**Kick-off: frame for a 30 litre agricultural spraying drone**

Regional drone assemblers build spraying aircraft for farm contractors. They buy motor sets, propellers, nozzles and batteries themselves, and need a frame to put them on. We will supply a folding four-arm frame, complete with tank, pumping, wiring, flight control and camera. Plan for 2,000 a year at a factory cost of about 1,600 euros. Assemblers stock spares, so few different parts is a selling point.

**What it must fit**
- Motor sets clamp on round arm ends of 50 mm outside diameter. Each weighs 3.4 kg and draws 50 A continuously.
- Propellers measure up to 1,200 mm and must not overlap.
- The battery gives 51.8 V, weighs 10 kg and needs a bay of 320 by 165 mm. It is changed from above without tools.

**What it must do**
- Carry 30 litres (30 kg) of liquid, with a take-off mass of at most 70 kg.
- Feed two nozzle lines with 7 litres a minute each at 1 bar, and tell the pilot how much liquid is left.
- Fold to within 1,000 long, 850 wide and 800 mm high, for a van.
- Be folded and opened by one person without tools, with no more than 100 N at the hand.
- Keep every open arm locked, free of play and without permanent bending at twice hover thrust. The rotor's reaction torque is then 14 N m.
- Survive landings of 3 g downward with 0.5 g sideways, fully loaded.
- Keep tank and pumps 100 mm clear of the ground.

**Where it works**
Outdoors at 0 to 40 °C, in rain, dust and drifting crop chemicals, and it is rinsed daily.

Processes and suppliers are open.

**Design reasoning**

## What the numbers ask of an arm

At 70 kg, hover takes 70 × 9.81 / 4 = 172 N per rotor, so the arm case is 343 N. A hard landing puts 515 N on each of four feet. The sideways half g tips about 150 N more onto each foot of one side, so I size for 665 N.

Liquid, battery and motor sets take 30 + 10 + 13.6 kg, which leaves 16.4 kg for the frame, propellers and nozzles.

## Getting four long arms past each other

Propellers of 1,200 mm set the arm length. The tubes end 654 mm (front) and 680 mm (rear) from their pivots. Open, they point 38° ahead of or behind the cross axis, so front and rear tube ends stand 1,360 mm apart. Folded along the sides, front and rear arms want the same space.

| Question | Taken | Rejected, and why |
|---|---|---|
| Folding | Pivots leaning 19°: front arms fold back and up, rear arms forward and down, by 15.5° | Upright pivots: one pair must stand at least a tube's 50 mm further out or higher, on a second pair of brackets |
| Tank | Hung through the chassis | On top: 30 L over 410 × 290 mm is 252 mm high, so its middle lies 126 mm above the chassis, and a sideways landing tips more load onto one side |
| Chassis | Bolted extrusions | Welded frame: heat softens hardened aluminium beside the welds, and hinge faces need truing |
| Arm tube | Carbon, 0.465 g/mm | Aluminium 50 × 2 is 0.81 g/mm: 0.9 kg more over four arms |
| Lock | Sprung over-centre lever | Threaded collar: its preload depends on the hand that tightens it |

A rear hinge is a front hinge turned over, so a left and a right bracket serve four corners. That saves two die-casting tools and two spares.

## Holding the front arms down

Because the pivots lean, thrust also turns the arm about its pivot, with a lever of 217 mm on a front arm: 343 × 0.217 = 74 N m. At the rear this presses the root on its stop. At the front it tries to fold the arm, so the front sizes the latch.

Inside each lever a stud slides against 24 disc springs, 1 kN per mm. As the lever shuts, the stud rides onto a pin in the arm root. It pushes with 1.5 kN at dead centre and 1.2 kN shut, 11.8° past it. That force acts 66.4 mm from the pivot: 80 N m against 74, enough only while the rotor's reaction torque helps. The springs follow wear, at that thrust up to 0.3 mm of it, so nothing is adjusted.

Shut, the force passes the lever's axle by 3.3 mm and holds the lever on the tube with 3.9 N m. With friction I estimate 55 N at the hook to free it. There is no separate safety catch; a magnet and a sealed switch in the tube report a shut lever. Each lever needs a sprung catch as well, or a knock in flight could let a front arm fold. Where it can sit, and how the hand at the hook frees it, has to be worked out.

Bending at the rear socket's mouth is 343 N × 614 mm = 211 N m. On the tube's 3,480 mm³ that is 61 MPa, where wrapped carbon tube bears several hundred. The tube is bonded with a 0.1 mm gap and pinned by two set screws. The 8 mm pivot runs in four flanged bushes, and shims on both sides of the root take up all but 0.1 mm of its end play.

A folded tube snaps past a rubber buffer in a clip on the side beam, at an estimated 70 N.

## A chassis that is also a conduit

Four beams share one 30 × 60 mm section with 3 mm webs and 4 mm flanges, thick enough for M4 threads. Extruded cleats join them and take the bracket bolts. Spacers through the beams keep those bolts from crushing the webs.

Each skid is one bent tube, 28.6 × 1.5 mm. At its knee, 665 N × 103 mm / 821 mm³ = 83 MPa, about half the yield of 6063-T6.

## Liquid: weighing, pumping, venting

A float misreads in a tilted tank, so three 100 kg load cells carry it. Four guides stand 2 mm clear and take no weight.

Two bought 30 W pumps give 8 L/min each. At about 1.2 bar that is 16 W of hydraulic power. They are direct driven, with their own bearings and drivers. Suction runs through a 16 mm hose, pressure through 12 mm, and each line ends behind the flow meter in an 8 mm self-sealing coupling. The cap's valve admits 40 L/min of air against 16 drawn.

## Materials and processes at 2,000 a year

| Pieces | Material | Process | What it asks of the shape |
|---|---|---|---|
| Beams, cleats | 6063-T6 | Extruded, sawn, drilled | Constant section; one die per family |
| Brackets, arm roots, levers | A380 | Die-cast, bores machined | Draft, cored thick places |
| Skids | 6063-T6 | Tube bending | One plane, one 63 mm radius |
| Pins, studs | Stainless 420 | Turned, hardened | Round forms |
| Clips, leg sockets, tees, rails | PA6-GF30 | Injection moulded | Even walls |
| Tank | HDPE | Rotationally moulded | 3 mm wall, round corners |
| Covers, trays | ASA | Injection moulded | 2.4 mm wall, screw wells from above |
| Pump bracket, avionics plate | 5052-H32 | Laser-cut; bracket bent | 3 mm sheet |
| Buffers, feet | EPDM | Rubber moulded | No thin lips |

The cost aim decides for a rotationally moulded tank, whose tool is simple, over a blow-moulded one. It also decides for standard bushes, dowels and screws. Carbon tubes, pumps, load cells, controller, camera, radio and antennas are bought.

## Two hundred amps through folding joints

Four motors draw 200 A through a 300 A battery plug. A power board under the rear cover shares it out through 85 A terminals. Each motor's AWG8 leads pass a rubber seal, the bracket and the hollow root into the tube, where 90 mm of spare lead waits. The front motors' feeds run inside the side beams to plugs in the nose. Pumps, nozzles and front board have separate 3 A fuses.

## Building and servicing it

1. Bolt cleats to crossbeams, then side beams and brackets on dowels.
2. Fit rails, guides, load cells, battery plug, trays and boards; lay the battery leads and the front motors' feeds.
3. Screw on the landing gear, then the arm clips.
4. Hang each arm on its pin, with its shims, then its lever.
5. Lay the arm and sensor harnesses, fit and plug in the avionics plate, and close the covers.
6. Lower the tank with its pumps, fit three M6 bolts from below and join one 12-pin plug.

The tank comes out the same way. An arm comes off once the cover is open, its leads are freed, and its lever and pivot pin are out; the chassis stays together.

## Check against the brief

| Target | Verdict |
|---|---|
| 2,000 a year | Served by the moulded, cast and extruded families |
| 1,600 euros | Not costed: suppliers' prices have yet to be asked; served by two brackets for four corners, shared sections, the tank's process and standard parts |
| Motor sets | Met: 50 mm tube ends, AWG8 leads that bear 68 A against 50 A |
| 1,200 mm propellers | Met: 160 mm between tips with rotors at the tube ends |
| Battery bay, change from above | Met for space: 322 × 168 mm clear between the rails; the pack needs grooved end pieces with clasps, which slide down them onto their ledges, and a socket over the blade plug. Buyers must be asked whether theirs can have both |
| 30 litres | Not shown yet: 30.9 brim-full by calculation. A tank 15 mm lower would hold 29.4; the 15 mm add 1.8 L over 410 × 290 mm, about 1.5 L less corners and walls, which leaves 0.9 L for moulding scatter and trapped air. If the first mouldings lose more, the tank must be taller |
| 70 kg | To be tested: 68.2 kg with an estimated 14.6 kg frame; wiring, propellers, nozzles, lever catches, stronger castings and longer skids may use up the margin, so their masses must be added up |
| 7 L/min at 1 bar | To be tested; pumps rated 8 L/min. The losses behind them, 0.2 bar in the coupling's valve alone, have to be worked out |
| Liquid left | Met in steady flight: load cells weigh the tank |
| Folded size | Met for the frame without motor sets: about 860 × 710 × 718 mm; about 920 × 735 with levers left at their worst. Not shown with motor sets on: buyers must say how far these reach past the tube ends, of which the front ones fold up to 714 mm |
| 100 N, no tools | To be tested: 55 N lever, with its catch still to be added, 70 N clip |
| Locked at twice hover | Missed against knocks, until each lever has its catch. By calculation the levers stay past dead centre at that thrust, which is to be tested |
| Free of play | Missed along the pivot, otherwise to be tested. Without shims each hinge would have up to 0.8 mm of end play; two packs of 0.35 mm, picked to suit each painted hinge, leave 0.1 mm along the pivot, which a spring washer must take up. At the front, if the rotors turned the adverse way, (80 − 13) / 0.217 = 309 N would lift the root off its stop, short of 343 N. So each rotor turns the way its arm folds: (80 + 13) / 0.217 = 429 N. The flight controller is set for that, and the assembler's sheet shows it. The 19 N m then to spare is used up by 0.3 mm of wear or casting scatter at the stud (19 N m / 66.4 mm = 0.29 kN); tests must show that less is lost |
| No permanent bending | Missed by estimate: local peaks at the brackets' bolt holes and the roots' pivot eyes are estimated above A380's 160 MPa yield. Both need more metal there; how much has to be worked out, and it adds mass |
| Landing | To be tested; the skid's knee is at 83 MPa from the upward load alone, and the legs' bending under the sideways half g is still to be calculated |
| 100 mm ground clearance | Met: 119 mm under the pump screws |
| Weather and chemicals | To be tested; the bays shed spray and drain but aren't sealed to IP65, so the boards need a protective lacquer, which isn't in the model yet. Heat under the covers at 40 °C needs a sum too |

Trade-offs, of which I accept only the third; the others stay open until changed as named:
- Full throttle exceeds the plug's, terminals' and leads' ratings, so it must be for seconds only. The flight controller has to cut it back after a time that a heating test still has to set; if that proves too short, plug, terminals and leads must be larger.
- With motor sets on and no battery, front and rear arms must be opened by turns, or the frame is close to tipping on its front or rear feet. The skids must be longer, with feet further apart; how far has to be worked out with motor sets on, as those of the folded rear arms lie close outside the front legs.
- Clip, rail and pinch screws need a set torque, as they can strip a 3 mm web or bend a socket's ear.
- The front load cell's sleeved lead passes the crossbeam's web without a grommet, and must get one against chafing.

The model that follows doesn't have the lever catches, the stronger castings, the longer skids and the smaller changes named above yet. They hold up its release, and so does the heating test for the throttle limit.

design.py (build123d, millimetres) builds the pieces and their assembly, and ends with product, the parts list, where each made piece names the folder of its shop programs. Its other words: bodies: what moves as one, the first standing still; joins: how the copies of a body hold; joints: a tree, each at 0 in the pose drawn; stops: copies that meet at the end of a range; springs: their two ends; order: each copy with the way it comes from, and how far; show: about six seconds of the product at work; comes_out: pulls right out; bends: pressed aside as the other moves; carries: the load of its use; yearly: how many are made in a year; spec: the ratings, loads, sizes and flows of such a product; drives: what moves each axis; tools: tool points with their payload; harnesses: wires and cables with their ends, holds and runs, cut to length. Part 1 of 4:

FILE: design.py
"""Folding four-arm spraying drone frame, 30 litre class, standing folded. The nose points to -y.
It is sold without motor sets, propellers, nozzles and battery."""
import functools
from math import atan2, cos, degrees, hypot, radians, sin, tan

from build123d import *


SIDES = (-1, 1)
CORNERS = ((-1, -1), (1, -1), (-1, 1), (1, 1))  # front left, front right, rear left, rear right
DRAFT, SHUT_OFF, LEAD_IN = 1.5, 3, 0.5
CLEAR = {3: 3.4, 4: 4.5, 5: 5.5, 6: 6.4}  # clearance holes, ISO 273
SINK = 11.4  # countersink for ISO 10642 M5
PITCH = {3: 0.5, 4: 0.7, 5: 0.8, 6: 1.0}
PILOT = 2.3  # for 2.9 tapping screws

# Chassis
BEAM_W, BEAM_H, BEAM_Z = 30, 60, 501
BEAM_WEB, BEAM_FLANGE = 3, 4
FRAME_X, FRAME_Y = 205, 303
BEAM_X, INNER_X = FRAME_X - BEAM_W / 2, FRAME_X - BEAM_W
TOP, UNDER = BEAM_Z + BEAM_H / 2, BEAM_Z - BEAM_H / 2
CROSS_Y = 243
CROSS_GAP = 0.5  # the hollow dowels locate a crossbeam, so its sawn ends stand clear of the cleats
CLEAT_T, CLEAT_LEG, CLEAT_REACH, CLEAT_Y = 6, 3, 33, (209, 299)
CLEAT_BOLTS = ((154, BEAM_Z - 19), (154, BEAM_Z + 19))  # x, z
BRACKET_BOLTS = ((216, 20), (216, -14), (247, 20), (268, 21), (287, 19), (264, -10))  # y, and z from the beam's middle, at the front
BRACKET_DOWELS, DOWEL_D, DOWEL_L = ((216, 10), (292, 10)), 5, 40  # pressed into the cleat; beam and bracket slip onto them
DOWEL_FIT, DOWEL_FREE = 5.03, 5.2  # the first dowel locates in a reamed hole; the second only clocks, to 0.08 degrees
SLEEVE_D, SLEEVE_L = 8, {5: BEAM_W - 0.1, 6: BEAM_W + 2 * CLEAT_LEG - 0.1}  # spacers through both webs, which keep the bolts from crushing the beams
CABLE_WAY, CABLE_WAY_D, BARB_ROOM = (277, 2), 22, 1  # the cleat's hole is larger, for the bush's barb
SEAL_BORE = 12
FEED_AT, FEED_D, BUNG_T = (187, -18.5), 11, 5  # x and z at which a front motor's feed passes the bung in the beam's front end
WEEP_AT, WEEP_D = (177, 488), 5  # y, z
BEAM_DRAIN = (197, 290)  # x, y of the drains in a side beam's floor, each just inside a bung and beside the feed

# Folding hinge, in its own frame: X along the open arm, Z along the pivot, Y toward the latch
PIVOT = (236, 257, 10)  # x, y, and the front pivot's height over the beam's middle
ARM_SWEEP, ARM_RISE = 38, 15.5
FOLD = 125.7
ARM_D, ARM_WALL, ARM_OFFSET = 50, 2, 16
ARM_L = {-1: 642, 1: 668}
PIVOT_D, AXLE_D, PIN_PLAY, PIN_GRIP, PIN_HEAD = 8, 6, 0.04, 0.03, 2
ROOT_HALF, ROOT_BLOCK, ROOT_BUTT, ROOT_BACK, ROOT_ROUND = 30.3, 28, 18, 45.3, 20
COLLAR_D, COLLAR_END, SOCKET_FLOOR, GLUE_GAP = 58, 66, 12, 0.1
TUBE_SCREW_X, TUBE_SCREW_L = 21, 6  # two set screws pin the glued tube, and end flush with its bore
BUSH_D, BUSH_L, BUSH_FLANGE, BUSH_T, ROOT_BOSS = 10, 7.5, 15, 1, 30.8  # ISO 3547 flanged bushes, in the root and in both jaws, with end play for the coat
EYE_CELL, EYE_CELL_R, ROOT_CELL_FLOOR = ((-6.5, 11), (8, 8), (8, 31)), 4, 16.5
MAGNET_AT, MAGNET_D, MAGNET_H = (104.5, 7.5), 6, 3  # under the lever's tail
SENSOR_X, SENSOR = 134, (14, 6, 3)  # inside the tube, 15 from the shut lever's magnet: 3.8 mT, and 0.3 at dead centre
TAB_EDGE, TAB_SIDES = -48.5, (-24, 36)
BASE_RIBS = ((-5, 0.5, 18.7), (-25, -19.5, 16))  # from jaw to jaw: their sides along the butt face, and their crest from the pivot
JAW_IN, JAW_OUT, BACK_IN, BACK_OUT, BRACKET_END, BRACKET_EDGE, BRACKET_BASE = 32.2, 39, 46, 51, 46, -15, 6.5
BRACKET_ROUND, RIB_H, RIB_FALL, RIB_SLOPE, PIVOT_BOSS = 25, 2.8, 12, 8, 19  # the plates' ribs run out toward the rounded back
PANELS = (((9, -12.3), (38.5, -12.3), (43, -7.8), (43, -5), (9, -5)), ((6, -2.5), (43, -2.5), (43, 4.5), (6, 4.5)), ((8, 7), (43, 7), (43, 38), (35.5, 38)),
          ((1.5, 2.5), (32, 38), (8, 38)), ((-1, 2), (5.3, 38), (1, 38), (-17, 13)), ((-5, -12.3), (-4, 1), (-18, 10.5), (-30, -7), (-23, -12.3)))
BASE_PANELS = (((-19.5, 14.5), (-2.5, 38), (-9, 38), (-23.5, 17.5)), ((-32.3, -5.5), (-20.5, 12), (-25, 15.2), (-37, -2.2)))  # on the longer plate
KEY_SCREWS, KEY_BOSS, KEY_NOTCH = ((-7.5, -7.5), (7.5, -7.5)), 8, 6.35  # their heads stand in two notches of the pivot pin, and keep it from turning
STOP_FROM, STOP_AT, STOP_T = 34, 8, 5  # two ribs on which the open root butts, both masked from the coat
SEAT_AT, SEAT_D = (24, -33), 100  # the cut that faces both jaws
LEVER_AT, LUG_AT = (30, 59.5), (46, 60.5)
KNUCKLE_R, KNUCKLE_HALF, LUG_R, LUG_HALF, LUG_SLOT = 7.5, 12, 7.5, 11, 9.8
LUG_BORE = 7.98  # an undersize dowel reamer, for an ISO 8734 pin
KNUCKLE_CELL = ((6, 51.3), (14, 51.3), (21, 56), (21, 60), (8, 55))  # cores the gusset that ties the knuckle to the base
BASE_CORES = ((-26, 16.5, -32.5), (-37, 1, -32.5), (2.5, 49.5, -7))  # tips of the pins that core the thickest places from the beam's side
LEVER_ARM, LEVER_R, LEVER_HALF, LEVER_NECK, LEVER_BACK = 85, 7.2, 18, 9.5, 14
LEVER_WEB, LEVER_SLOT, LEVER_GAP = 2.8, 10.6, 0.75  # a wave washer in the gap at each side of the knuckle keeps the open lever where it is put
LEVER_BRIDGE, BRIDGE_HOLE = (34, 39), 9.2  # the wall across the channel that guides the stud
CHANNEL_END = LEVER_ARM + 14  # a 7 mm socket passes under the tail to the stud's nut
STUD_BODY, STUD_D, CROSS_PIN_D, PIN_FLAT = 45.5, 9, 8, 3
# The stud lies inside the lever, and slides in its bridge and its cross pin against 24 disc springs in 8 nests of 3 (1 kN a mm, flat after 2 mm).
# As the lever shuts over the open arm, the stud's hard, greased face rides onto the pin in the root's lug and presses the root on its stop:
# with 1.5 kN at dead centre and 1.2 kN shut. That follows 1.1 mm of wear, but holds a front arm at twice hover thrust only up to 0.3 mm,
# and with its rotor turning the way the arm folds. Nothing is set by hand.
# Shut, that force passes the axle by 3.3 mm and holds the lever on the tube with 3.9 N m; with friction it frees at 55 N on the hook.
SPRING_D, SPRING_FREE, SPRING_L, SPRING_FLAT = 10, 18, 17.9, 16  # with two end washers
STEM_D, STEM_THREAD, STEM_HOLE = 4, 7.5, 4.2
STEM_ROOT = 0.5  # radius at the shoulder, where the lug's pin bends the stem to and fro as it crosses the face
STEM_L = SPRING_L + 2 * PIN_FLAT + 6
SPRING_AT = LEVER_ARM - PIN_FLAT - SPRING_L
STUD_FACE = SPRING_AT - STUD_BODY
LEVER_SHUT = -8.2  # lying on the tube, 11.8 degrees past dead centre
LEVER_DEAD = degrees(atan2(LUG_AT[1] - LEVER_AT[1], LUG_AT[0] - LEVER_AT[0]))
LEVER_GRIPS, LEVER_OPEN = 27, 45  # the stud comes to the pin; the lug passes under the lever
LEVER_SWING = (-87, 68.9)  # from the folded root's back to the knuckle's gusset
LEVER_SET = dict(zip(CORNERS, (-56, -79, -66, -6)))  # where each lever is left while its arm is folded

# Arm clips: X out from the beam, Y toward the tube, Z along the beam
CLIP_Y, CLIP_HALF, CLIP_REACH, CLIP_BACK, CLIP_BASE, CLIP_FOOT = 105, 10, 66, 20, 4, 20
CLIP_TOP = 100
BRACE_TIP, BRACE_R, BRACE_GROOVES = 17, 85, ((-26, -11), (1, 15.5))
CLIP_CELLS, CLIP_CELL, CLIP_RIB, CLIP_LINING, CLIP_ROUND, CLIP_PLAY = 4, 8, 2.4, 3.2, 0.8, 0.05
CLIP_SCREW, CLIP_WELL, WELL_FLOOR = -5, 12.5, 4.5
CLIP_PEGS, PEG_D, PEG_H = (-22, 10), 4, 2.5  # they stand in the beam's web
BUFFER_TIP, BUFFER_W, BUFFER_L, BUFFER_NOSE = (54, 83.9), 8, 13.5, 5.5

# Landing gear
SKID_D, SKID_WALL = 28.575, 1.5
SKID_R = 63  # the least that the tube bears
SKID_X, SKID_Z, SKID_LEAN = 253, 23, 10
SKID_CORNERS = ((247, 460), (359, 149), (326, SKID_Z), (180, SKID_Z), (103, 113))  # y, z of one half
BAR_D, BAR_WALL, BAR_Z, BAR_SHORT = 19.05, 1.2, 191, 21
TEE_D, TEE_L, TEE_BRANCH_D, TEE_BRANCH_L, TEE_GAP = 35, 58, 25.5, 59, 0.3
COAT = 0.06  # powder on skids and crossbars
TEE_SEAT, TEE_BRANCH_SEAT = SKID_D + 2 * COAT, 19.3  # room for the coat; the bolts draw the halves onto the tubes
TEE_EARS, TEE_EAR_H, TEE_BOLT, TEE_BOLT_H = ((24.5, 23), (24.5, -23)), 3.5, 51, 11.8
FOOT_Y, FOOT_L, FOOT_D, FOOT_SCREW, FOOT_GRIP = 253, 40, 37, 20.5, 4
FOOT_BORE = SKID_D - 0.6
SOCKET_D, SOCKET_L, SOCKET_FLANGE, SOCKET_BOLT, SOCKET_EDGE = 34.6, 73, 4, 55, 267
SOCKET_PINCH, SOCKET_EAR, SOCKET_SLIT = (21, -62), 4.8, 4  # the bolt that draws the sleeve's mouth onto the leg
SOCKET_SEAT = 28.75  # at the floor of the drafted bore, where it centres the tube's end; the pinch bolt closes the mouth by 1.1
SOCKET_SCREWS = ((183, 213), (183, 196), (140, 240), (126, 240))

# Tank: each facet is a point on it and its outward normal, on the +x side
TANK_WALL, TANK_R, TANK_SPLIT, TANK_TOP, TANK_SEAT, TANK_BACK, TANK_FLOOR = 3, 9, -35, 660, 546, 43, 180
TANK_CORNER = 1.19  # slope of the corner facets
TANK_SHOULDERS = (((0, 0, TANK_TOP), (0, 0, 1)), ((0, -88, TANK_TOP), (0, -0.125, 1)), ((205, 0, 0), (1, 0, 0)),
                  ((205, 0, 626), (0.8, -0.02, 1)), ((205, 0, 563), (1, 0, -0.6)), ((0, 0, TANK_SEAT), (0, 0, -1)),
                  ((0, 56, 0), (0, 1, 0)), ((205, 40, 0), (1, 1.4, 0)), ((205, -123, 0), (TANK_CORNER, -1, 0)),
                  ((0, -235, 0), (0, -1, 0)), ((0, -235, 624), (0, -1.1, 1)))
TANK_BELLY = (((0, 0, 580), (0, 0, 1)), ((165, 0, 0), (1, 0, 0)), ((81, 0, 229), (1, 0, -0.385)), ((0, -202, 0), (0, -1, 0)),
              ((0, -170, 213), (0, -1, -0.15)), ((0, TANK_BACK, 0), (0, 1, 0)), ((0, TANK_BACK, 218), (0, 1, -0.5)),
              ((0, 0, TANK_FLOOR), (0, 0, -1)), ((0, -170, 213), (0, -0.33, -1)), ((165, 5, 0), (TANK_CORNER, 1, 0)),
              ((165, -160, TANK_SEAT), (TANK_CORNER, -1, 0)))
TANK_CHANNEL = ((-31, 620), (31, 620), (69, 670), (-69, 670))
CHANNEL_DEPTH = 15
NECK_AT, NECK_LEAN, NECK_D, NECK_H, NECK_MOUTH = (118, TANK_SPLIT, TANK_TOP), 6, 114, 39, 85
CAP_D, CAP_FROM, CAP_LOBES, GASKET_T = 137, 23, 12, 1.6
BAND_D, BAND_FROM, BAND_H = 120, 11, 11
THREAD_D, THREAD_ROOT, CAP_PITCH, THREAD_FROM, THREAD_TURNS, THREAD_FLANK = 113, 108, 6, 24.5, 1.36, 15  # coarse trapezoid, moulded on the neck
THREAD_CREST, THREAD_PLAY = 1.8, 0.5  # width of the crests, and play on the radius
OUTLET_H, OUTLET_BORE, SUCTION_D = 17, 20, 16
TANK_SIDE_INSERTS = ((27, 578), (-14, 578), (-112, 578))
TANK_BACK_INSERTS = [(x, z) for x in (-28, 28) for z in (282, 342)]
LEVEL_AT, LEVEL_D = (58, 250), 14
CELLS = (((-162, 40), 180), ((162, 40), 0), ((0, -215), -90))  # where each load cell is bolted to the tank, and the way it runs to its beam
CELL_W, CELL_H, CELL_RELIEF, CELL_FOOT, CELL_END, CELL_HOLE = 16, 10, 1, 16, 42, 8  # the hole leaves 1 mm all round for the tank's scatter
CELL_SCREWS, CELL_LEAD, CELL_WAY, CELL_BOOT = ((21, 0), (37, 0)), 29, 6, 6
MOUNT_D, MOUNT_T, MOUNT_H = 21, 2, TANK_SEAT - TOP - CELL_H  # the flange on which the tank's shoulder bears, and its boss

# Pumps
PUMP_Y, PUMP_Z, PUMP_X, PUMP_D, PUMP_L = 57, 154, 21, 46, 108
PUMP_FOOT, PUMP_OUTLET, HOSE_D, HOSE_R = 30, 40, 12, 21
PUMP_SCREWS = (8, 26)  # along the foot
METER_Z, METER_HALF = PUMP_Z + PUMP_OUTLET + 2 * HOSE_R, 38
METER_SCREWS = ((0, METER_Z - 7), (0, METER_Z + 7))
VALVE_X, VALVE_STEM, VALVE_L = 19, 8, 40
CARRIER_TIES = ((0, 214), (0, 164))  # x, z of bridges for cable ties
CARRIER_HOLES = [*METER_SCREWS, *((x + 5 * s, z) for x, z in CARRIER_TIES for s in SIDES)]
SHEET_T, SHEET_R, CARRIER_WAIST = 3.04, 4, (140, 170)
CARRIER_BACK, CARRIER_STEP, CARRIER_TOP, CARRIER_HALF, SHELF_HALF, SHELF_FRONT = 84, 262, 352, 38, 54, 44

# Covers: outlines are the +x half, from the middle of the far end round to the beam
WALL, SEAM_Z = 2.4, 499
LAP_H, LAP_T = 3, 1  # each tray's tongue stands inside its cover's rim
DRAINS, DRAIN_D = {-1: (74, -408), 1: (50, 372)}, 3  # at each tray's lowest edge
TIE_POSTS, TIE_TOP = {-1: (118, 338), 1: (118, 297)}, 489  # on the rear tray, for the front and the rear motors' leads
NOSE_TIE = (92, -305)  # a like post on the nose tray, for a front arm's supply
NOSE_PLAN = ((0, -445), (91, -443), (161, -402), (173, -334), (204.7, -313), (204.7, -190), (166, -178), (116, -238))
NOSE_DECK = (((205, -320, 544), (0.2, 0, 1)), ((205, -320, 544), (0.2, -0.15, 1)))
NOSE_STEP, NOSE_STEP_H = ((126, -470), (147, -323), (157, -319), (166, -150)), 11
NOSE_CROWN = ((-225, 604), (-335, 595), (-455, 559))  # y, z along its edges
NOSE_FLANK, CROWN_DISH = ((116, -242, 603), (1, -0.16, 0.18)), 3
POST_AT, POST_D, POST_TOP, POST_DISH = (165, -300), 40, 603, 1
NOSE_BLEND, REAR_BLEND, INSIDE_R = 1, 1.5, 1.2
NOSE_CHIN = (((0, -444, SEAM_Z), (0.022, -1, -0.55)), ((126, -422.5, SEAM_Z), (0.505, -0.863, -0.52)), ((0, -418, 453), (0, 0.085, -1)))
CAMERA_AT, CAMERA_TILT, CAMERA_W, CAMERA_H, CAMERA_DEEP, LAMP_X = (0, -428, 477), 14, 108, 40, 24, 35
HOOD, HOOD_BACK = ((58, 440), (55.5, 492), (43, 505)), -393
CAMERA_SCREWS, CAMERA_LEAD = ((-24, -418), (24, -418)), (0, -412)
HOOD_WELL = ((0, -434), 516)
NOSE_WELLS = ((-129, -409), (129, -409), (-124, -287), (124, -287))
REAR_PLAN = ((122, 380), (198, 341), (204.7, 306), (204.7, 230), (140, 230), (140, 246))
REAR_DECK = (((205, 0, 543), (0.16, 0, 1)),)
REAR_HUMP, REAR_FLANK = ((225, 585), (320, 580), (395, 552)), ((126, 248, 585), (1, 0.02, 0.42))
POCKET, POCKET_FLOOR = ((82, 215), (81, 272), (70, 296)), 544
REAR_SLOT_X, REAR_SLOT_W, REAR_SLOT_Z = 103, 7, 546
REAR_WELLS = ((-85, 366), (85, 366), (-150, 350), (150, 350))
COVER_SCREW = (193, 296)
REAR_FLOOR, TRAY_SCREWS = ((0, 236, 468.4), (0, -0.06, -1)), ((-85, 246), (85, 246))
LIMITER_D, LIMITER_L, LIMITER_FLANGE, LIMITER_T = 6, 3, 9.5, 0.8

# Under the covers
BOARD_T = 2.0
POWER_BOARD_AT, POWER_BOARD = (0, 320, 478), (150, 84)
POWER_BOARD_HOLES = [(x, y) for x in (-70, 70) for y in (-37, 37)]
BATTERY_TERMINALS = [((x, 29), "+BAT" if x < 0 else "GND") for x in (-39, -25, -11, 11, 25, 39)]
TERMINALS = BATTERY_TERMINALS + [((s * 62, -e * 16 + y), net) for s, e in CORNERS for y, net in ((-7, "GND"), (7, "+BAT"))]
TERMINAL_H, RING_T = 10, 1
FRONT_BOARD_AT, FRONT_BOARD = (0, -352, 474), (190, 64)
FRONT_BOARD_HOLES = [(x, y) for x in (-90, 0, 90) for y in (-27, 27)]
PLATE_SCREWS = [(x, 249) for x in (-100, -35, 35, 100)]
PLUG_Y, PLUG_SCREWS = 277, ((-40, 517), (40, 517))
PLUG_HEAD, PLUG_SHOULDER, PLUG_KERB = (68, 22), (79, 33), 2
ANTENNA_SCREWS, RECEIVER_AT, TANK_SOCKET_Y = ((-5, 7), (5, -7)), (-80, -274), -115
CONTROLLER_Y, CONTROLLER_SCREWS = -300, [(x, y) for x in (-42, 42) for y in (-20, 20)]
GUIDE_Y, GUIDE_H, GUIDE_SCREWS = {-1: -151.2, 1: -3.8}, 19, ((15, -20), (15, 20))
RAIL_Y, RAIL_T, RAIL_LEDGE, RAIL_SCREWS = 150, 3, -11, [(x, y) for x in (-12.5, 12.5) for y in (-3, 19)]


# ---------------------------------------------------------------- shapes used by many pieces
def both_sides(half):
    """The whole outline from its +x half."""
    return [*half, *((-x, y) for x, y in reversed(half) if x)]


def oblong(x0, x1, y0, y1):
    return [(x0, y0), (x1, y0), (x1, y1), (x0, y1)]


def inset(outline, by):
    """The outline with every edge moved inward."""
    points = [Vector(p) for p in outline]
    turn = 1 if sum(a.cross(b).Z for a, b in zip(points, points[1:] + points[:1])) > 0 else -1
    inward = [Vector(0, 0, turn).cross(b - a).normalized() for a, b in zip(points, points[1:] + points[:1])]
    return [p + (inward[k - 1] + inward[k]) * (by / (1 + inward[k - 1].dot(inward[k]))) for k, p in enumerate(points)]


def between(first, second):
    """The flat-sided solid between two outlines with parallel edges."""
    walls = [(first[k - 1], first[k], second[k], second[k - 1]) for k in range(len(first))]
    return Solid(Shell([Face(Wire.make_polygon(corners)) for corners in (first, second, *walls)])).fix()


def prism(outline, start, end, draft=0.0, wall=0.0, on=Plane.XY):
    """The outline, less a wall, drawn from one height to another; draft narrows it on the way."""
    lean = abs(end - start) * tan(radians(draft))
    return between(*([on.from_local_coords((p.X, p.Y, z)) for p in inset(outline, by)] for z, by in ((start, wall), (end, wall + lean))))


def pad(outline, radius, start, end, draft):
    """A drafted prism with round corners."""
    solid = prism(outline, start, end, draft)
    return solid.fillet(radius, [e for e in solid.edges() if e.bounding_box().size.Z > abs(end - start) / 2])


def peg(at, way, d, length, draft=0.0):
    """A pin, boss or hole from a point along a direction; draft narrows it on the way."""
    plane = Plane(origin=at, z_dir=way)
    if draft:
        return Solid.make_cone(d / 2, d / 2 - length * tan(radians(draft)), length, plane)
    return Solid.make_cylinder(d / 2, length, plane)


def hexagon(across, x=0.0, y=0.0):
    return [(x + across / 3 ** 0.5 * cos(radians(a)), y + across / 3 ** 0.5 * sin(radians(a))) for a in range(0, 360, 60)]


def turned(profile, on=Plane.XY):
    """A profile of (radius, height) revolved about the plane's normal."""
    return on * Solid.revolve(Face(Wire.make_polygon([(r, 0, z) for r, z in profile])), 360, Axis.Z)


def faceted(facets, wall=0.0, solid=None):
    """What lies behind all the facets and their mirror images, less a wall."""
    solid = solid or prism(oblong(-260, 260, -520, 450), 100, 760)
    for (x, y, z), (i, j, k) in facets:
        for side in SIDES if i else (1,):
            solid = solid.split(Plane(origin=(side * x, y, z), z_dir=(side * i, j, k)).offset(-wall), Keep.BOTTOM)
    return solid


def seat(at, out, x_dir=None):
    """The place of a screw, nut or pin whose z points along out."""
    return Plane(origin=at, x_dir=x_dir, z_dir=out).location


def spot(place, *point):
    return (place * Pos(*point)).position


def heading(place, *way):
    return spot(place, *way) - place.position


UP, DOWN, ACROSS, AFT = Vector(0, 0, 1), Vector(0, 0, -1), Vector(1, 0, 0), Vector(0, 1, 0)


# ---------------------------------------------------------------- places
def hinge_place(side, end):
    """A hinge's frame. The pivot stands square to the open and the folded arm; a rear hinge is a front one turned over."""
    opened = Vector(side * cos(radians(ARM_SWEEP)), -sin(radians(ARM_SWEEP)), 0)
    folded = Vector(0, cos(radians(ARM_RISE)), sin(radians(ARM_RISE)))
    front = Plane(origin=(side * PIVOT[0], -PIVOT[1], PIVOT[2]), x_dir=opened, z_dir=folded.cross(opened)).location
    return Pos(0, 0, BEAM_Z) * Rot(180 if end > 0 else 0, 0, 0) * front


def arm_place(side, end):
    return hinge_place(side, end) * Rot(0, 0, -FOLD)


def squeeze(lever):
    """How far the open arm's pin presses the stud in, with the lever at that angle."""
    pin = (Vector(LUG_AT) - Vector(LEVER_AT)).rotate(Axis.Z, -lever)
    return round(pin.X + CROSS_PIN_D / 2 - STUD_FACE, 2)


def lever_place(side, end):
    return hinge_place(side, end) * Pos(*LEVER_AT) * Rot(0, 0, LEVER_SET[side, end])


def upright(place):
    """The same axis with z upward: pins enter from above."""
    return place if heading(place, 0, 0, 1).Z > 0 else place * Rot(180, 0, 0)


def beam_face():
    """The side beam's outer face in the front left hinge's frame: x forward, y up, z outward."""
    return Plane(hinge_place(-1, -1).inverse() * Plane(origin=(-FRAME_X, 0, BEAM_Z), x_dir=-AFT, z_dir=-ACROSS).location)


def butt_face():
    """The root's end that faces the beam when the arm is open."""
    out = Vector(-beam_face().z_dir.X, -beam_face().z_dir.Y).normalized()
    return Plane(origin=out * ROOT_BUTT, x_dir=out.cross(UP), z_dir=out)


def clip_place(side, end):
    return Plane(origin=(side * FRAME_X, end * CLIP_Y, BEAM_Z), x_dir=ACROSS * side, z_dir=AFT * side * end).location


def clip_tube():
    """Where the folded tube crosses a left clip, in the clip's frame: z along the tube, x the way it leaves."""
    arm = clip_place(-1, -1).inverse() * arm_place(-1, -1)
    start, along = spot(arm, 0, ARM_OFFSET, 0), heading(arm, 1, 0, 0)
    return Plane(origin=start - along * (start.Z / along.Z), x_dir=heading(arm, 0, 1, 0), z_dir=along)


def skid_point(side, y, z):
    return Vector(side * (SKID_X - (z - SKID_Z) * tan(radians(SKID_LEAN))), y, z)


def skid_corners():
    return [skid_point(-1, -y, z) for y, z in SKID_CORNERS] + [skid_point(-1, y, z) for y, z in reversed(SKID_CORNERS)]


def leg(side, end, z):
    """A leg's centre at a height, and the way up along it."""
    top, knee = (skid_point(side, end * y, height) for y, height in SKID_CORNERS[:2])
    along = (top - knee).normalized()
    return knee + along * ((z - knee.Z) / along.Z), along


def leg_place(side, end, z):
    """On a leg: y up along it, x inward."""
    at, along = leg(side, end, z)
    normal = (ACROSS * -side).cross(along)
    return Plane(origin=at, x_dir=along.cross(normal), z_dir=normal).location


def leg_bolt_place(side, end):
    """The bolt through socket and leg, z pointing away from the tank."""
    return leg_place(side, end, UNDER) * Pos(0, -SOCKET_BOLT, 0) * Rot(0, 0 if side == end else 180, 0)


def rail_place(side):
    return seat((side * INNER_X, RAIL_Y, BEAM_Z), ACROSS * -side, AFT * -side)


def guide_place(side, end):
    return seat((side * INNER_X, GUIDE_Y[end], BEAM_Z), ACROSS * -side, AFT * end)


def cell_place(k):
    (x, y), angle = CELLS[k]
    return Pos(x, y, TOP) * Rot(0, 0, angle)


NECK = Pos(*NECK_AT) * Rot(0, NECK_LEAN, 0)
OUTLET = Pos(0, TANK_SPLIT, TANK_FLOOR)


# ---------------------------------------------------------------- chassis
def clear(at, along, d, depth):
    return dict(at=Vector(at), along=Vector(along), d=d, depth=depth)


def tapped(at, along, d, depth):
    return dict(clear(at, along, d, depth), tap=d)


def reamed(at, along, d, depth):
    return dict(clear(at, along, d, depth), ream=d)


def bored(holes):
    return [peg(h["at"], h["along"], h["d"], h["depth"]) for h in holes]


def cell_holes(place):
    return [clear(spot(place, CELL_LEAD, 0), DOWN, CELL_WAY, BEAM_FLANGE), *(tapped(spot(place, *at), DOWN, 4, BEAM_FLANGE) for at in CELL_SCREWS)]


def side_beam_holes(side):
    out, centre = ACROSS * side, Vector(side * BEAM_X, 0, BEAM_Z)
    holes = cell_holes(cell_place(side > 0))
    holes += [tapped(spot(rail_place(side), *at), out, 4, BEAM_WEB) for at in RAIL_SCREWS]
    holes.append(clear((side * FRAME_X, *WEEP_AT), -out, WEEP_D, BEAM_WEB))
    for end in SIDES:
        for cut, d, places in ((clear, SLEEVE_D + 0.2, BRACKET_BOLTS), (reamed, DOWEL_FIT, BRACKET_DOWELS[:1]), (clear, DOWEL_FREE, BRACKET_DOWELS[1:]), (clear, CABLE_WAY_D, [CABLE_WAY])):
            holes += [cut((side * FRAME_X, end * y, BEAM_Z - end * z), -out, d, BEAM_W) for y, z in places]
        holes += [tapped(spot(guide_place(side, end), *at), out, 3, BEAM_WEB) for at in GUIDE_SCREWS]
        holes.append(tapped(spot(clip_place(side, end), 0, CLIP_SCREW), -out, 5, BEAM_WEB))
        holes += [clear(spot(clip_place(side, end), 0, y), -out, PEG_D + 0.3, BEAM_WEB) for y in CLIP_PEGS]
        holes += [tapped((side * x, end * y, UNDER), UP, 4, BEAM_FLANGE) for x, y in SOCKET_SCREWS if x > INNER_X]
        holes.append(tapped((side * COVER_SCREW[0], end * COVER_SCREW[1], TOP), DOWN, 3, BEAM_FLANGE))
        holes.append(clear((side * BEAM_DRAIN[0], end * BEAM_DRAIN[1], UNDER), UP, WEEP_D, BEAM_FLANGE))
    if side > 0:
        holes.append(dict(tapped((BEAM_X, TANK_SOCKET_Y, UNDER), UP, 16, BEAM_FLANGE), pitch=1.5))
    return [dict(h, at=h["at"] - centre) for h in holes]


BEAM_CORNER = 1


def beam(across, half_length, holes):
    with BuildPart() as bar:
        with BuildSketch(across):
            RectangleRounded(BEAM_W, BEAM_H, BEAM_CORNER)
            RectangleRounded(BEAM_W - 2 * BEAM_WEB, BEAM_H - 2 * BEAM_FLANGE, BEAM_CORNER, mode=Mode.SUBTRACT)
        extrude(amount=half_length, both=True)
        add(bored(holes), mode=Mode.SUBTRACT)
    return bar.part


def make_side_beam_left():
    return beam(Plane.XZ, FRAME_Y, side_beam_holes(-1))


def make_side_beam_right():
    return beam(Plane.XZ, FRAME_Y, side_beam_holes(1))


CLEAT_FACE = INNER_X - CLEAT_T
CROSS_HALF = CLEAT_FACE - CROSS_GAP


def crossbeam_holes():
    """As at the rear; the front beam is the same, turned round."""
    back = CROSS_Y + BEAM_W / 2
    holes = [reamed((s * x, back, z), -AFT, SLEEVE_D, BEAM_W) for s in SIDES for x, z in CLEAT_BOLTS]
    holes += [clear((0, back, BEAM_Z + 12), -AFT, CELL_WAY + 2, BEAM_WEB), *cell_holes(Rot(0, 0, 180) * cell_place(2))]
    holes += [tapped((s * x, y, UNDER), UP, 4, BEAM_FLANGE) for s in SIDES for x, y in SOCKET_SCREWS if x < INNER_X]
    holes += [tapped((x, y, UNDER), UP, 4, BEAM_FLANGE) for x, y in TRAY_SCREWS]
    holes += [tapped((x, y, TOP), DOWN, 4, BEAM_FLANGE) for x, y in PLATE_SCREWS]
    holes += [tapped((x, back, z), -AFT, 3, BEAM_WEB) for x, z in PLUG_SCREWS]
    return [dict(h, at=h["at"] - Vector(0, CROSS_Y, BEAM_Z)) for h in holes]


def make_crossbeam():
    return beam(Plane.YZ, CROSS_HALF, crossbeam_holes())


CLEAT_H, CLEAT_GRIP = 56, BEAM_W + 0.2 + 2 * CLEAT_LEG


def cleat_section(side):
    """A plate against the side beam and two legs astride the crossbeam, as at the front; the origin lies on the side beam's inner face, at the crossbeam's middle."""
    gap = BEAM_W / 2 + 0.1
    ends = [CROSS_Y - y for y in CLEAT_Y]
    outline = [(0, ends[0]), (CLEAT_T, ends[0])]
    for y0, y1 in ((gap + CLEAT_LEG, gap), (-gap, -gap - CLEAT_LEG)):
        outline += [(CLEAT_T, y0), (CLEAT_REACH, y0), (CLEAT_REACH, y1), (CLEAT_T, y1)]
    return [(-side * x, y) for x, y in (*outline, (CLEAT_T, ends[1]), (0, ends[1]))]


def cleat_holes(side):
    holes = [cut((0, CROSS_Y - y, z), ACROSS * -side, d, CLEAT_T)
             for cut, d, places in ((tapped, 5, BRACKET_BOLTS), (reamed, DOWEL_D, BRACKET_DOWELS), (clear, CABLE_WAY_D + BARB_ROOM, [CABLE_WAY])) for y, z in places]
    return holes + [reamed((side * (x - INNER_X), CLEAT_GRIP / 2, z - BEAM_Z), -AFT, SLEEVE_D, CLEAT_GRIP) for x, z in CLEAT_BOLTS]


def cleat(side):
    with BuildPart() as part:
        add(prism(cleat_section(side), -CLEAT_H / 2, CLEAT_H / 2))
        add(bored(cleat_holes(side)), mode=Mode.SUBTRACT)
    return part.part


def make_corner_cleat_left():
    return cleat(-1)


def make_corner_cleat_right():
    return cleat(1)


def make_cable_seal():
    """Pressed into the side beam's outer web from within; its nose grips the arm's leads."""
    r, bore, deep = CABLE_WAY_D / 2 + 0.55, SEAL_BORE / 2, BEAM_WEB + BRACKET_BASE
    with BuildPart() as seal:
        add(turned([(9.5, 2), (12.6, 2), (12.6, 0), (r, 0), (r, -BEAM_WEB), (9.8, -BEAM_WEB), (8.5, -deep), (bore + 1, -deep), (bore, 1.5 - deep), (bore, 3.5 - deep)]))
    return seal.part


BUNG = (BEAM_W - 2 * BEAM_WEB + 1, BEAM_H - 2 * BEAM_FLANGE + 1, BEAM_CORNER + 0.5)
BUNG_HOLE = (FEED_AT[0] - BEAM_X, FEED_AT[1])


def make_beam_bung():
    """Pressed into a side beam's end. It grips a front motor's feed and keeps it off the sawn edges."""
    with BuildPart() as bung:
        with BuildSketch():
            RectangleRounded(*BUNG)
            with Locations(BUNG_HOLE):
                Circle(FEED_D / 2, mode=Mode.SUBTRACT)
        extrude(amount=BUNG_T)
    return bung.part


def bung_place(side, end):
    return seat((side * BEAM_X, end * (FRAME_Y - BUNG_T / 2), BEAM_Z), AFT * side * end, ACROSS * side) * Pos(0, 0, -BUNG_T / 2)


def guide_wedge(wall):
    run, slant = GUIDE_H * TANK_CORNER, hypot(1, TANK_CORNER) * wall
    outlines = ((oblong(slant, run + 7 - wall, wall - 14, 14 - wall), 0), (oblong(run + slant - TANK_CORNER * wall, run + 6 - wall, wall - 13, 13 - wall), GUIDE_H - wall))
    return between(*([Vector(x, y, z) for x, y in outline] for outline, z in outlines))


def make_tank_guide():
    """A hollow wedge 2 mm off a corner of the tank, which leads it onto its load cells, backs it in a hard landing and takes none of its weight."""
    with BuildPart() as guide:
        add([pad(oblong(-1, GUIDE_H * TANK_CORNER + 9, -25, 25), 4, 0, RAIL_T, 1), guide_wedge(0)])
        add([guide_wedge(2.6), *(peg(at, UP, CLEAR[3], RAIL_T) for at in GUIDE_SCREWS)], mode=Mode.SUBTRACT)
    return guide.part


def rail_rib(wall):
    rib = prism([(-6.5, -53), (6.5, -53), (6.5, 30), (0, 47), (-6.5, 30)], 0, 14 - wall, 2, wall)
    return [rib, *(prism(oblong(*sorted((s * 3.9, s * 17.5)), -24, RAIL_LEDGE), 0, 13.5 - wall, 1, wall) for s in SIDES)]


def make_battery_rail():
    """A hollow rib with a pointed lead-in. The battery's groove slides down it onto two ledges, and the battery's own clasp catches in the window."""
    with BuildPart() as rail:
        add([pad(oblong(-18, 18, -27, 27), 4, 0, RAIL_T, 1), *rail_rib(0)])
        add([room.fillet(0.8, room.faces().sort_by(Axis.Z)[-1].edges()) for room in rail_rib(2.6)], mode=Mode.SUBTRACT)
        add([prism(oblong(-3.2, 3.2, 12, 24), 11, 14, 2), *(peg(at, UP, CLEAR[4], RAIL_T) for at in RAIL_SCREWS)], mode=Mode.SUBTRACT)
    return rail.part


# ---------------------------------------------------------------- hinges and latches
def jaw_room():
    """The room between a bracket's plates, drafted toward the mouth, with the notch in which the lever swings and a lead-in for the root."""
    ends = [[Vector(x, y, s * (JAW_IN - 0.7 + x * tan(radians(1.3)))) for y, s in ((-150, -1), (BACK_IN, -1), (BACK_IN, 1), (-150, 1))] for x in (-130, 130)]
    room = between(*ends)
    room = room.fillet(ROOT_ROUND + 1.5, [e for e in room.edges() if e.length > 250 and e.center().Y > 0])
    notch = [[Vector(x, y, s * (LEVER_HALF + 0.6 + (x - 20) * tan(radians(2.5)))) for y, s in ((30, -1), (BACK_OUT + 0.4, -1), (BACK_OUT + 0.4, 1), (30, 1))] for x in (20, 130)]
    lead_in = prism([(y, s * z) for s in SIDES for y, z in ((BRACKET_EDGE + 7, JAW_IN - 2), (BRACKET_EDGE - 2, JAW_IN + 2), (-150, JAW_IN + 6))[::s]], -130, 130, on=Plane.YZ)
    return room.fuse(between(*notch), lead_in)


def bracket_cable_way():
    face, out = beam_face(), -butt_face().z_dir
    return peg(face.from_local_coords(CABLE_WAY) - out * 5, out, CABLE_WAY_D + 0.5, 20, 3).split(face.offset(BRACKET_BASE), Keep.BOTTOM)


def base_cores():
    return [peg(at, butt_face().z_dir, 3.5, 25, -3) for at in BASE_CORES]


def tab_end():
    face, butt = beam_face(), butt_face()
    return Plane(origin=face.intersect(Axis(butt.from_local_coords((TAB_EDGE, 0)), butt.z_dir)), z_dir=face.z_dir * tan(radians(2)) - butt.x_dir)


@functools.cache
def bracket_casting():
    face = beam_face()
    plan = [(-24, BRACKET_EDGE), (BRACKET_END - 6, BRACKET_EDGE), (BRACKET_END, BRACKET_EDGE + 6), (BRACKET_END, BACK_OUT), (-30, BACK_OUT), (-60, 10)]
    half = ((-40, JAW_OUT), (RIB_FALL, JAW_OUT), (BACK_OUT + 0.1, JAW_OUT - (BACK_OUT - RIB_FALL) * tan(radians(RIB_SLOPE))))
    with BuildPart() as casting:
        add([prism(plan, 0, s * JAW_OUT, 1) for s in SIDES])
        with BuildSketch(Plane.YZ) as section:
            Polygon(*((y, -z) for y, z in half), *reversed(half), align=None)
            fillet(section.vertices().group_by(Axis.X)[-1], BRACKET_ROUND)
        extrude(amount=80, both=True, mode=Mode.INTERSECT)
        add(jaw_room().split(face.offset(BRACKET_BASE), Keep.TOP), mode=Mode.SUBTRACT)
        gusset = [(-8, BACK_OUT - 2), (19.5, BACK_OUT - 2), (22, BACK_OUT + 1.2), (LEVER_AT[0], BACK_OUT + 1.2), (LEVER_AT[0] - 2.6, LEVER_AT[1] + 6.9), (-8, BACK_OUT + 2)]
        for s in SIDES:
            add([prism(gusset, 0, s * KNUCKLE_HALF, DRAFT), peg((*LEVER_AT, 0), UP * s, 2 * KNUCKLE_R, KNUCKLE_HALF, DRAFT)])
        add([pad(KNUCKLE_CELL, 1, s * (KNUCKLE_HALF + 0.5), s * 1.5, 3) for s in SIDES], mode=Mode.SUBTRACT)
        split(bisect_by=face, keep=Keep.TOP)
        add([prism(oblong(s0, s1, -JAW_IN - 2, JAW_IN + 2), crest - ROOT_BUTT, 20, -2, on=butt_face()).split(face.offset(BRACKET_BASE / 2), Keep.TOP) for s0, s1, crest in BASE_RIBS])
        tab = prism(oblong(TAB_EDGE - 3, -12, *TAB_SIDES), 22, -5, 2, on=butt_face())  # for the inner bolts
        add(tab.split(face, Keep.TOP).split(face.offset(BRACKET_BASE), Keep.BOTTOM).split(tab_end(), Keep.BOTTOM))
        ribs = [prism(oblong(STOP_FROM, 46, s * STOP_AT - STOP_T / 2, s * STOP_AT + STOP_T / 2), 0, 12, -3, on=butt_face()) for s in SIDES]
        add([rib.split(Plane(origin=(0, BACK_IN + 1, 0), z_dir=AFT), Keep.BOTTOM).split(face.offset(BRACKET_BASE / 2), Keep.TOP) for rib in ribs])
        for s, panels in ((1, PANELS), (-1, PANELS + BASE_PANELS)):
            bosses = [peg((*at, s * (JAW_OUT + 1)), DOWN * s, d, RIB_H + 2, -6) for at, d in (((0, 0), PIVOT_BOSS), *((at, KEY_BOSS) for at in KEY_SCREWS))]
            add([pad(panel, 1.2, s * (JAW_OUT + 0.5), s * (JAW_OUT - RIB_H), 6).cut(*bosses).solids().sort_by(SortBy.VOLUME)[-1] for panel in panels], mode=Mode.SUBTRACT)
        add([bracket_cable_way(), *base_cores(), *(peg((*LEVER_AT, s * KNUCKLE_HALF), DOWN * s, AXLE_D - 0.8, KNUCKLE_HALF, 2) for s in SIDES)], mode=Mode.SUBTRACT)
    return casting.part


def bracket_turn():
    """From the hinge's frame to the bracket's own, whose X points out of the jaws."""
    return (-butt_face().z_dir).get_angle(ACROSS)


def bush_bore(half):
    """H7, with a lead-in at each end."""
    r = BUSH_D / 2
    return turned([(0, -half), (r + LEAD_IN, -half), (r, LEAD_IN - half), (r, half - LEAD_IN), (r + LEAD_IN, half), (0, half)])


@functools.cache
def bracket_machined():
    face = beam_face()
    with BuildPart() as bracket:
        add(bracket_casting())
        with Locations(SEAT_AT):
            Cylinder(SEAT_D / 2, 2 * JAW_IN, mode=Mode.SUBTRACT)
        add(bush_bore(JAW_OUT), mode=Mode.SUBTRACT)
        with Locations(KEY_SCREWS):
            Hole(1.5)
        with Locations(LEVER_AT):
            Cylinder(AXLE_D / 2, 2 * KNUCKLE_HALF, mode=Mode.SUBTRACT)
        add([peg(face.from_local_coords((*at, -1)), face.z_dir, CLEAR[5], BRACKET_BASE + 1.5) for at in BRACKET_BOLTS], mode=Mode.SUBTRACT)
        add([peg(face.from_local_coords((*at, -1)), face.z_dir, d, BRACKET_BASE + 1.5) for at, d in zip(BRACKET_DOWELS, (DOWEL_FIT, DOWEL_FREE))], mode=Mode.SUBTRACT)
        add([peg(face.from_local_coords((*at, BRACKET_BASE + 0.5)), -face.z_dir, SINK + 1, 4, 45) for at in BRACKET_BOLTS], mode=Mode.SUBTRACT)
    return bracket.part


def make_hinge_bracket_left():
    with BuildPart() as bracket:
        add(bracket_machined().transform_shape(Matrix(Rot(0, 0, bracket_turn()).wrapped.Transformation())))
    return bracket.part


def make_hinge_bracket_right():
    with BuildPart() as bracket:
        add(make_hinge_bracket_left())
        mirror(about=Plane.XY, mode=Mode.REPLACE)
    return bracket.part


def root_core():
    """The tube's socket as cast, and the cable way behind it."""
    socket = peg((SOCKET_FLOOR + 0.5, ARM_OFFSET, 0), ACROSS, ARM_D - 2.2, 110, -0.8)
    way = prism([(ARM_OFFSET + y, z) for y, z in both_sides(((16, -13), (21, -7), (21, 7), (16, 13)))], SOCKET_FLOOR + 1, -20, DRAFT, on=Plane.YZ)
    return socket.fuse(way)


def lug_core():
    return prism(oblong(34, 66, -LUG_SLOT / 2, LUG_SLOT / 2), -BACK_IN, -110, -1.2, on=Plane.XZ)


def eye_cell(side):
    """The root's largest cell. It is well rounded where the pull of the pivot's eye passes it on the way to the socket."""
    cell = prism(EYE_CELL, side * (ROOT_HALF + 0.5), side * ROOT_CELL_FLOOR, 2.5)
    for corner, radius in zip(EYE_CELL, (1.2, EYE_CELL_R, 1.2)):
        uprights = cell.edges().filter_by(lambda e: e.bounding_box().size.Z > 1)
        cell = cell.fillet(radius, uprights.sort_by_distance((*corner, side * ROOT_HALF))[:1])
    return cell


ROOT_PLAN = [(ROOT_BLOCK, -13.5), (ROOT_BLOCK, ROOT_BACK), (11.03, ROOT_BACK), (-13.5, 12), (-10, 3), (-10, -4), (-4, -10), (3, -10), (8, -13.5)]

@functools.cache
def root_casting():
    cells = [[(7, -9), (9, -10.5), (25, -10.5), (25, -2), (9, -2)], oblong(11, 25, 1, 9), oblong(14, 25, 38.5, 42.5),
             *(oblong(x, x + 6, y0, y1) for x in (11, 19) for y0, y1 in ((24, 30), (32, 36.5)))]
    barrel = peg((SOCKET_FLOOR - 3.5, ARM_OFFSET, 0), ACROSS, COLLAR_D - 1, ROOT_BLOCK).fuse(peg((SOCKET_FLOOR - 3.5, ARM_OFFSET, 0), -ACROSS, COLLAR_D - 1, 0.4, 88))
    with BuildPart() as casting:
        add([prism(ROOT_PLAN, 0, s * ROOT_HALF, 1) for s in SIDES])
        with BuildSketch(Plane.YZ) as section:
            Polygon(*oblong(-20, ROOT_BACK + 0.1, -ROOT_HALF, ROOT_HALF), align=None)
            fillet(section.vertices().group_by(Axis.X)[-1], ROOT_ROUND)
        extrude(amount=40, both=True, mode=Mode.INTERSECT)
        add(turned([(0, ROOT_BLOCK - 2), (COLLAR_D / 2, ROOT_BLOCK - 2), (COLLAR_D / 2, COLLAR_END - 1), (COLLAR_D / 2 - 1, COLLAR_END), (0, COLLAR_END)],
                   Plane(origin=(0, ARM_OFFSET, 0), x_dir=-AFT, z_dir=ACROSS)))
        with BuildSketch() as lug:
            with Locations(LUG_AT):
                Circle(LUG_R)
            Polygon((LUG_AT[0] - LUG_R + 0.1, 40), (COLLAR_END - 2, 40), (LUG_AT[0] + 7, LUG_AT[1] + 3.6), (LUG_AT[0] - LUG_R + 0.1, LUG_AT[1]), align=None)
        extrude(amount=LUG_HALF, both=True, taper=DRAFT)
        gusset = prism(both_sides(((25, ROOT_BLOCK - 1), (16, 46))), 50, -20, on=Plane.ZX)
        add([gusset & prism(oblong(20, 50, y - 1.8, y + 1.8), s * 10, s * ROOT_HALF, DRAFT) for y in (ARM_OFFSET - 21, ARM_OFFSET + 21) for s in SIDES])
        add([peg((0, 0, s * ROOT_HALF), UP * s, BUSH_FLANGE + 1.5, ROOT_BOSS - ROOT_HALF, 20) for s in SIDES])
        add([pad(cell, 1.2, s * (ROOT_HALF + 0.5), s * ROOT_CELL_FLOOR, 2.5).cut(barrel) for cell in cells for s in SIDES], mode=Mode.SUBTRACT)
        add([eye_cell(s) for s in SIDES], mode=Mode.SUBTRACT)
        add([root_core(), lug_core(), *(peg((0, 0, s * ROOT_BOSS), DOWN * s, BUSH_D - 1, 26, 2) for s in SIDES)], mode=Mode.SUBTRACT)
    return casting.part


def make_arm_root():
    """The socket takes a 50 mm arm tube."""
    with BuildPart() as root:
        add(root_casting())
        bore = ARM_D / 2 + GLUE_GAP
        add(turned([(0, SOCKET_FLOOR), (bore, SOCKET_FLOOR), (bore, COLLAR_END - 0.8), (bore + 1.8, COLLAR_END + 1), (0, COLLAR_END + 1)],
                   Plane(origin=(0, ARM_OFFSET, 0), x_dir=-AFT, z_dir=ACROSS)), mode=Mode.SUBTRACT)
        add(bush_bore(ROOT_BOSS), mode=Mode.SUBTRACT)
        with Locations(LUG_AT):
            Cylinder(LUG_BORE / 2, 2 * LUG_HALF, mode=Mode.SUBTRACT)
        with Locations((TUBE_SCREW_X, ARM_OFFSET)):
            Hole(2.5)
    return root.part


def lever_bridge():
    return prism(oblong(*LEVER_BRIDGE, -LEVER_HALF - 2, LEVER_HALF + 2), -LEVER_BACK, 6.4, DRAFT, on=Plane.XZ)


def lever_channel():
    """The open side of the lever, with the window over the stud's springs."""
    slot, floor = LEVER_SLOT / 2, LEVER_WEB - LEVER_BACK
    half = ((-12, KNUCKLE_HALF + LEVER_GAP), (54, KNUCKLE_HALF + LEVER_GAP), (68, slot), (CHANNEL_END, slot))
    channel = prism([*half, *((u, -z) for u, z in reversed(half))], floor, 60, -DRAFT, on=Plane.XZ)
    return channel.fuse(prism(oblong(LEVER_ARM - 14, LEVER_ARM + 3, 0.1 - slot, slot - 0.1), floor + 1, -LEVER_BACK - 0.5, DRAFT, on=Plane.XZ))


@functools.cache
def lever_casting():
    profile = [(-1, -6.9), (52, -6.9), (62, -3), (72, -3), (LEVER_ARM - 3, -6), (LEVER_ARM + 5, -4.4), (100, MAGNET_AT[1]), (109.5, MAGNET_AT[1]), (125, 22), (137, 22), (137, 17), (142, 17),
               (142, 24), (139, 27), (123, 27), (109, LEVER_BACK), (2, LEVER_BACK), (-5.5, 4)]
    widths = ((-10, LEVER_HALF), (57, LEVER_HALF), (72, LEVER_NECK), (99, LEVER_NECK), (108, 6.5), (155, 6.5))
    with BuildPart() as casting:
        add([pad(profile, 2, 0, s * LEVER_HALF, 1.2) for s in SIDES])
        add([peg((u, 0, 0), UP * s, 2 * LEVER_R, LEVER_HALF, 1.2) for u in (0, LEVER_ARM) for s in SIDES])
        add(prism([*widths, *((u, -z) for u, z in reversed(widths))], -40, 20, on=Plane.XZ), mode=Mode.INTERSECT)
        add(lever_channel().cut(lever_bridge()), mode=Mode.SUBTRACT)
    return casting.part


def make_latch_lever():
    with BuildPart() as lever:
        add(lever_casting())
        Cylinder(AXLE_D / 2, 2 * LEVER_HALF, mode=Mode.SUBTRACT)
        with Locations((LEVER_ARM, 0)):
            Cylinder(CROSS_PIN_D / 2, 2 * LEVER_NECK, mode=Mode.SUBTRACT)
        add(peg(MAGNET_AT, AFT, MAGNET_D + 0.1, MAGNET_H + 0.2), mode=Mode.SUBTRACT)
        add(peg((0, 0, 0), ACROSS, BRIDGE_HOLE, LEVER_BRIDGE[1] + 1), mode=Mode.SUBTRACT)
    return lever.part


def sleeve_pin(d, length, head, thread, depth):
    """A headed pin, head on z = 0, tapped in its far end."""
    r = (d - PIN_PLAY) / 2
    with BuildPart() as pin:
        add(turned([(0, PIN_HEAD), (head / 2 - 0.5, PIN_HEAD), (head / 2, PIN_HEAD - 0.5), (head / 2, 0), (r, 0), (r, 0.4 - length), (r - 0.4, -length), (0, -length)]))
        add(peg((0, 0, -length), UP, thread, depth), mode=Mode.SUBTRACT)
        add(peg((0, 0, -length), UP, thread - PITCH[thread], depth + 3), mode=Mode.SUBTRACT)
    return pin.part


PIVOT_PIN = dict(d=PIVOT_D, length=2 * (JAW_OUT + BUSH_T) + 0.5, head=18.5, thread=5, depth=10)
LEVER_AXLE = dict(d=AXLE_D, length=2 * LEVER_HALF + 0.5, head=9, thread=4, depth=10)


def make_pivot_pin():
    with BuildPart() as pin:
        add(sleeve_pin(**PIVOT_PIN))
        with Locations(KEY_SCREWS):
            Hole(KEY_NOTCH / 2)
    return pin.part


def make_lever_axle():
    return sleeve_pin(**LEVER_AXLE)


def make_lever_pin():
    """With a hole for the stud's stem, and flats on which its springs and its nut seat."""
    with BuildPart() as pin:
        Cylinder((CROSS_PIN_D + PIN_GRIP) / 2, 2 * LEVER_NECK)
        chamfer(pin.edges().filter_by(GeomType.CIRCLE), LEAD_IN)
        with Locations([(s * (PIN_FLAT + 1), 0) for s in SIDES]):
            Box(2, CROSS_PIN_D, LEVER_SLOT, mode=Mode.SUBTRACT)
        Cylinder(STEM_HOLE / 2, CROSS_PIN_D, rotation=(0, 90, 0), mode=Mode.SUBTRACT)
    return pin.part


def make_root_pin():
    with BuildPart() as pin:
        Cylinder((CROSS_PIN_D + 0.015) / 2, 2 * LUG_HALF)
        chamfer(pin.edges().filter_by(GeomType.CIRCLE), LEAD_IN)
    return pin.part


def make_latch_stud():
    """Its working face lies on z = 0. It is hardened from there over the shoulder and the stem; the thread stays soft."""
    r, stem, end = STUD_D / 2, STEM_D / 2, STUD_BODY + STEM_L
    with BuildPart() as stud:
        add(turned([(0, 0), (r - LEAD_IN, 0), (r, LEAD_IN), (r, STUD_BODY), (stem, STUD_BODY), (stem, end - LEAD_IN), (stem - LEAD_IN, end), (0, end)]))
        fillet(stud.edges().filter_by(GeomType.CIRCLE).sort_by_distance((0, 0, STUD_BODY))[0], STEM_ROOT)
    return stud.part


def make_latch_spring():
    """The bores of its end washers are chamfered to clear the stem's root."""
    with BuildPart() as stack:
        add(turned(oblong(STEM_HOLE / 2, SPRING_D / 2, 0, SPRING_L)))
        chamfer(stack.edges().filter_by(GeomType.CIRCLE).group_by(SortBy.RADIUS)[0], STEM_ROOT)
    return stack.part


def arm_tube(end):
    """The free end is the seat of a motor set for 50 mm tube."""
    with BuildPart() as tube:
        with BuildSketch(Plane.YZ):
            Circle(ARM_D / 2)
            Circle(ARM_D / 2 - ARM_WALL, mode=Mode.SUBTRACT)
        extrude(amount=ARM_L[end])
        with Locations((TUBE_SCREW_X - SOCKET_FLOOR, 0)):
            Hole(2.6)
    return tube.part


def clip_seat(wall=0.0):
    """The tube's room: a round back that lies aslant as the tube does, and a mouth that opens the way it leaves."""
    tube, r = clip_tube(), ARM_D / 2 + CLIP_PLAY + wall
    level = tube.x_dir.rotate(Axis((0, 0, 0), tube.z_dir), -tube.x_dir.get_angle(ACROSS) - DRAFT)
    outer, inner = tube.origin + tube.y_dir * r, tube.origin + level.cross(tube.z_dir) * r
    mouth = Wire.make_polygon([inner, inner + level * 90, outer + tube.x_dir * 90, outer], close=False)
    section = Face(Wire([Edge.make_three_point_arc(outer, tube.origin - tube.x_dir * r, inner), *mouth.edges()]))
    return Solid.extrude(Pos(tube.z_dir * -40) * section, tube.z_dir * 80)


def buffer_pocket(wall=0.0):
    """In the outer jaw, behind its cells."""
    x, y = BUFFER_TIP
    return prism(oblong(x - BUFFER_W / 2, x + BUFFER_W / 2, y - 5, y + BUFFER_L), CLIP_HALF - BUFFER_W - wall, CLIP_HALF + 1, -0.6, -wall)


def clip_cells(way, wall=0.0):
    """A jaw's four cells, cored from the face at which that jaw is the thicker: 1 the outer jaw, -1 the inner."""
    tube, edge = clip_tube(), CLIP_TOP - CLIP_RIB - 0.2 if way > 0 else BRACE_TIP + CLIP_RIB
    cells = []
    for k in range(CLIP_CELLS):
        x = CLIP_REACH - CLIP_RIB - 0.2 - k * (CLIP_CELL + CLIP_RIB)
        outline = inset(oblong(x - CLIP_CELL, x, *sorted((edge, tube.origin.Y + way * 5))), -wall)
        cell = prism(outline, -way * (CLIP_HALF + 2), way * (CLIP_HALF - CLIP_RIB + wall), 0.6)
        cell = cell.cut(clip_seat((CLIP_LINING if way > 0 and k < 3 else CLIP_RIB) - wall)).solids().sort_by(SortBy.VOLUME)[-1]
        if not wall:
            cell = cell.fillet(CLIP_ROUND, [e for e in creases(cell, -CLIP_TOP) if way * e.center().Z > -CLIP_HALF])
        cells.append(cell.cut(buffer_pocket(1.6 - wall)))
    return cells


def clip_grooves():
    """Two pairs of grooves in the brace, and amid them the screw's well."""
    boss = peg((0, CLIP_SCREW, 0), ACROSS, CLIP_WELL + 2 * CLIP_RIB + 0.6, CLIP_REACH + 1, 0.5)
    grooves = [Plane.YZ * pad(oblong(y0, y1, *sorted((s * 1.5, s * (CLIP_HALF - 2.6)))), 1, CLIP_BASE - 0.5, CLIP_REACH, -0.5) for y0, y1 in BRACE_GROOVES for s in SIDES]
    grooves = [groove.fillet(CLIP_ROUND, groove.faces().sort_by(Axis.X)[0].edges()) for groove in grooves]
    return [*(groove.cut(boss) for groove in grooves), peg((WELL_FLOOR, CLIP_SCREW, 0), ACROSS, CLIP_WELL, CLIP_REACH, -0.5), peg((0, CLIP_SCREW, 0), ACROSS, CLEAR[5], WELL_FLOOR, -1)]


def clip_hollow():
    """The open back of the clip's column."""
    hollow = Plane.YZ * pad(oblong(BRACE_TIP + 1.5, CLIP_TOP - 5, 2.6 - CLIP_HALF, CLIP_HALF - 2.6), 1.5, CLIP_BACK + 2.2, -1, -0.6)
    return hollow.fillet(1, hollow.faces().sort_by(Axis.X)[-1].edges()).cut(clip_seat(CLIP_RIB + 0.2))
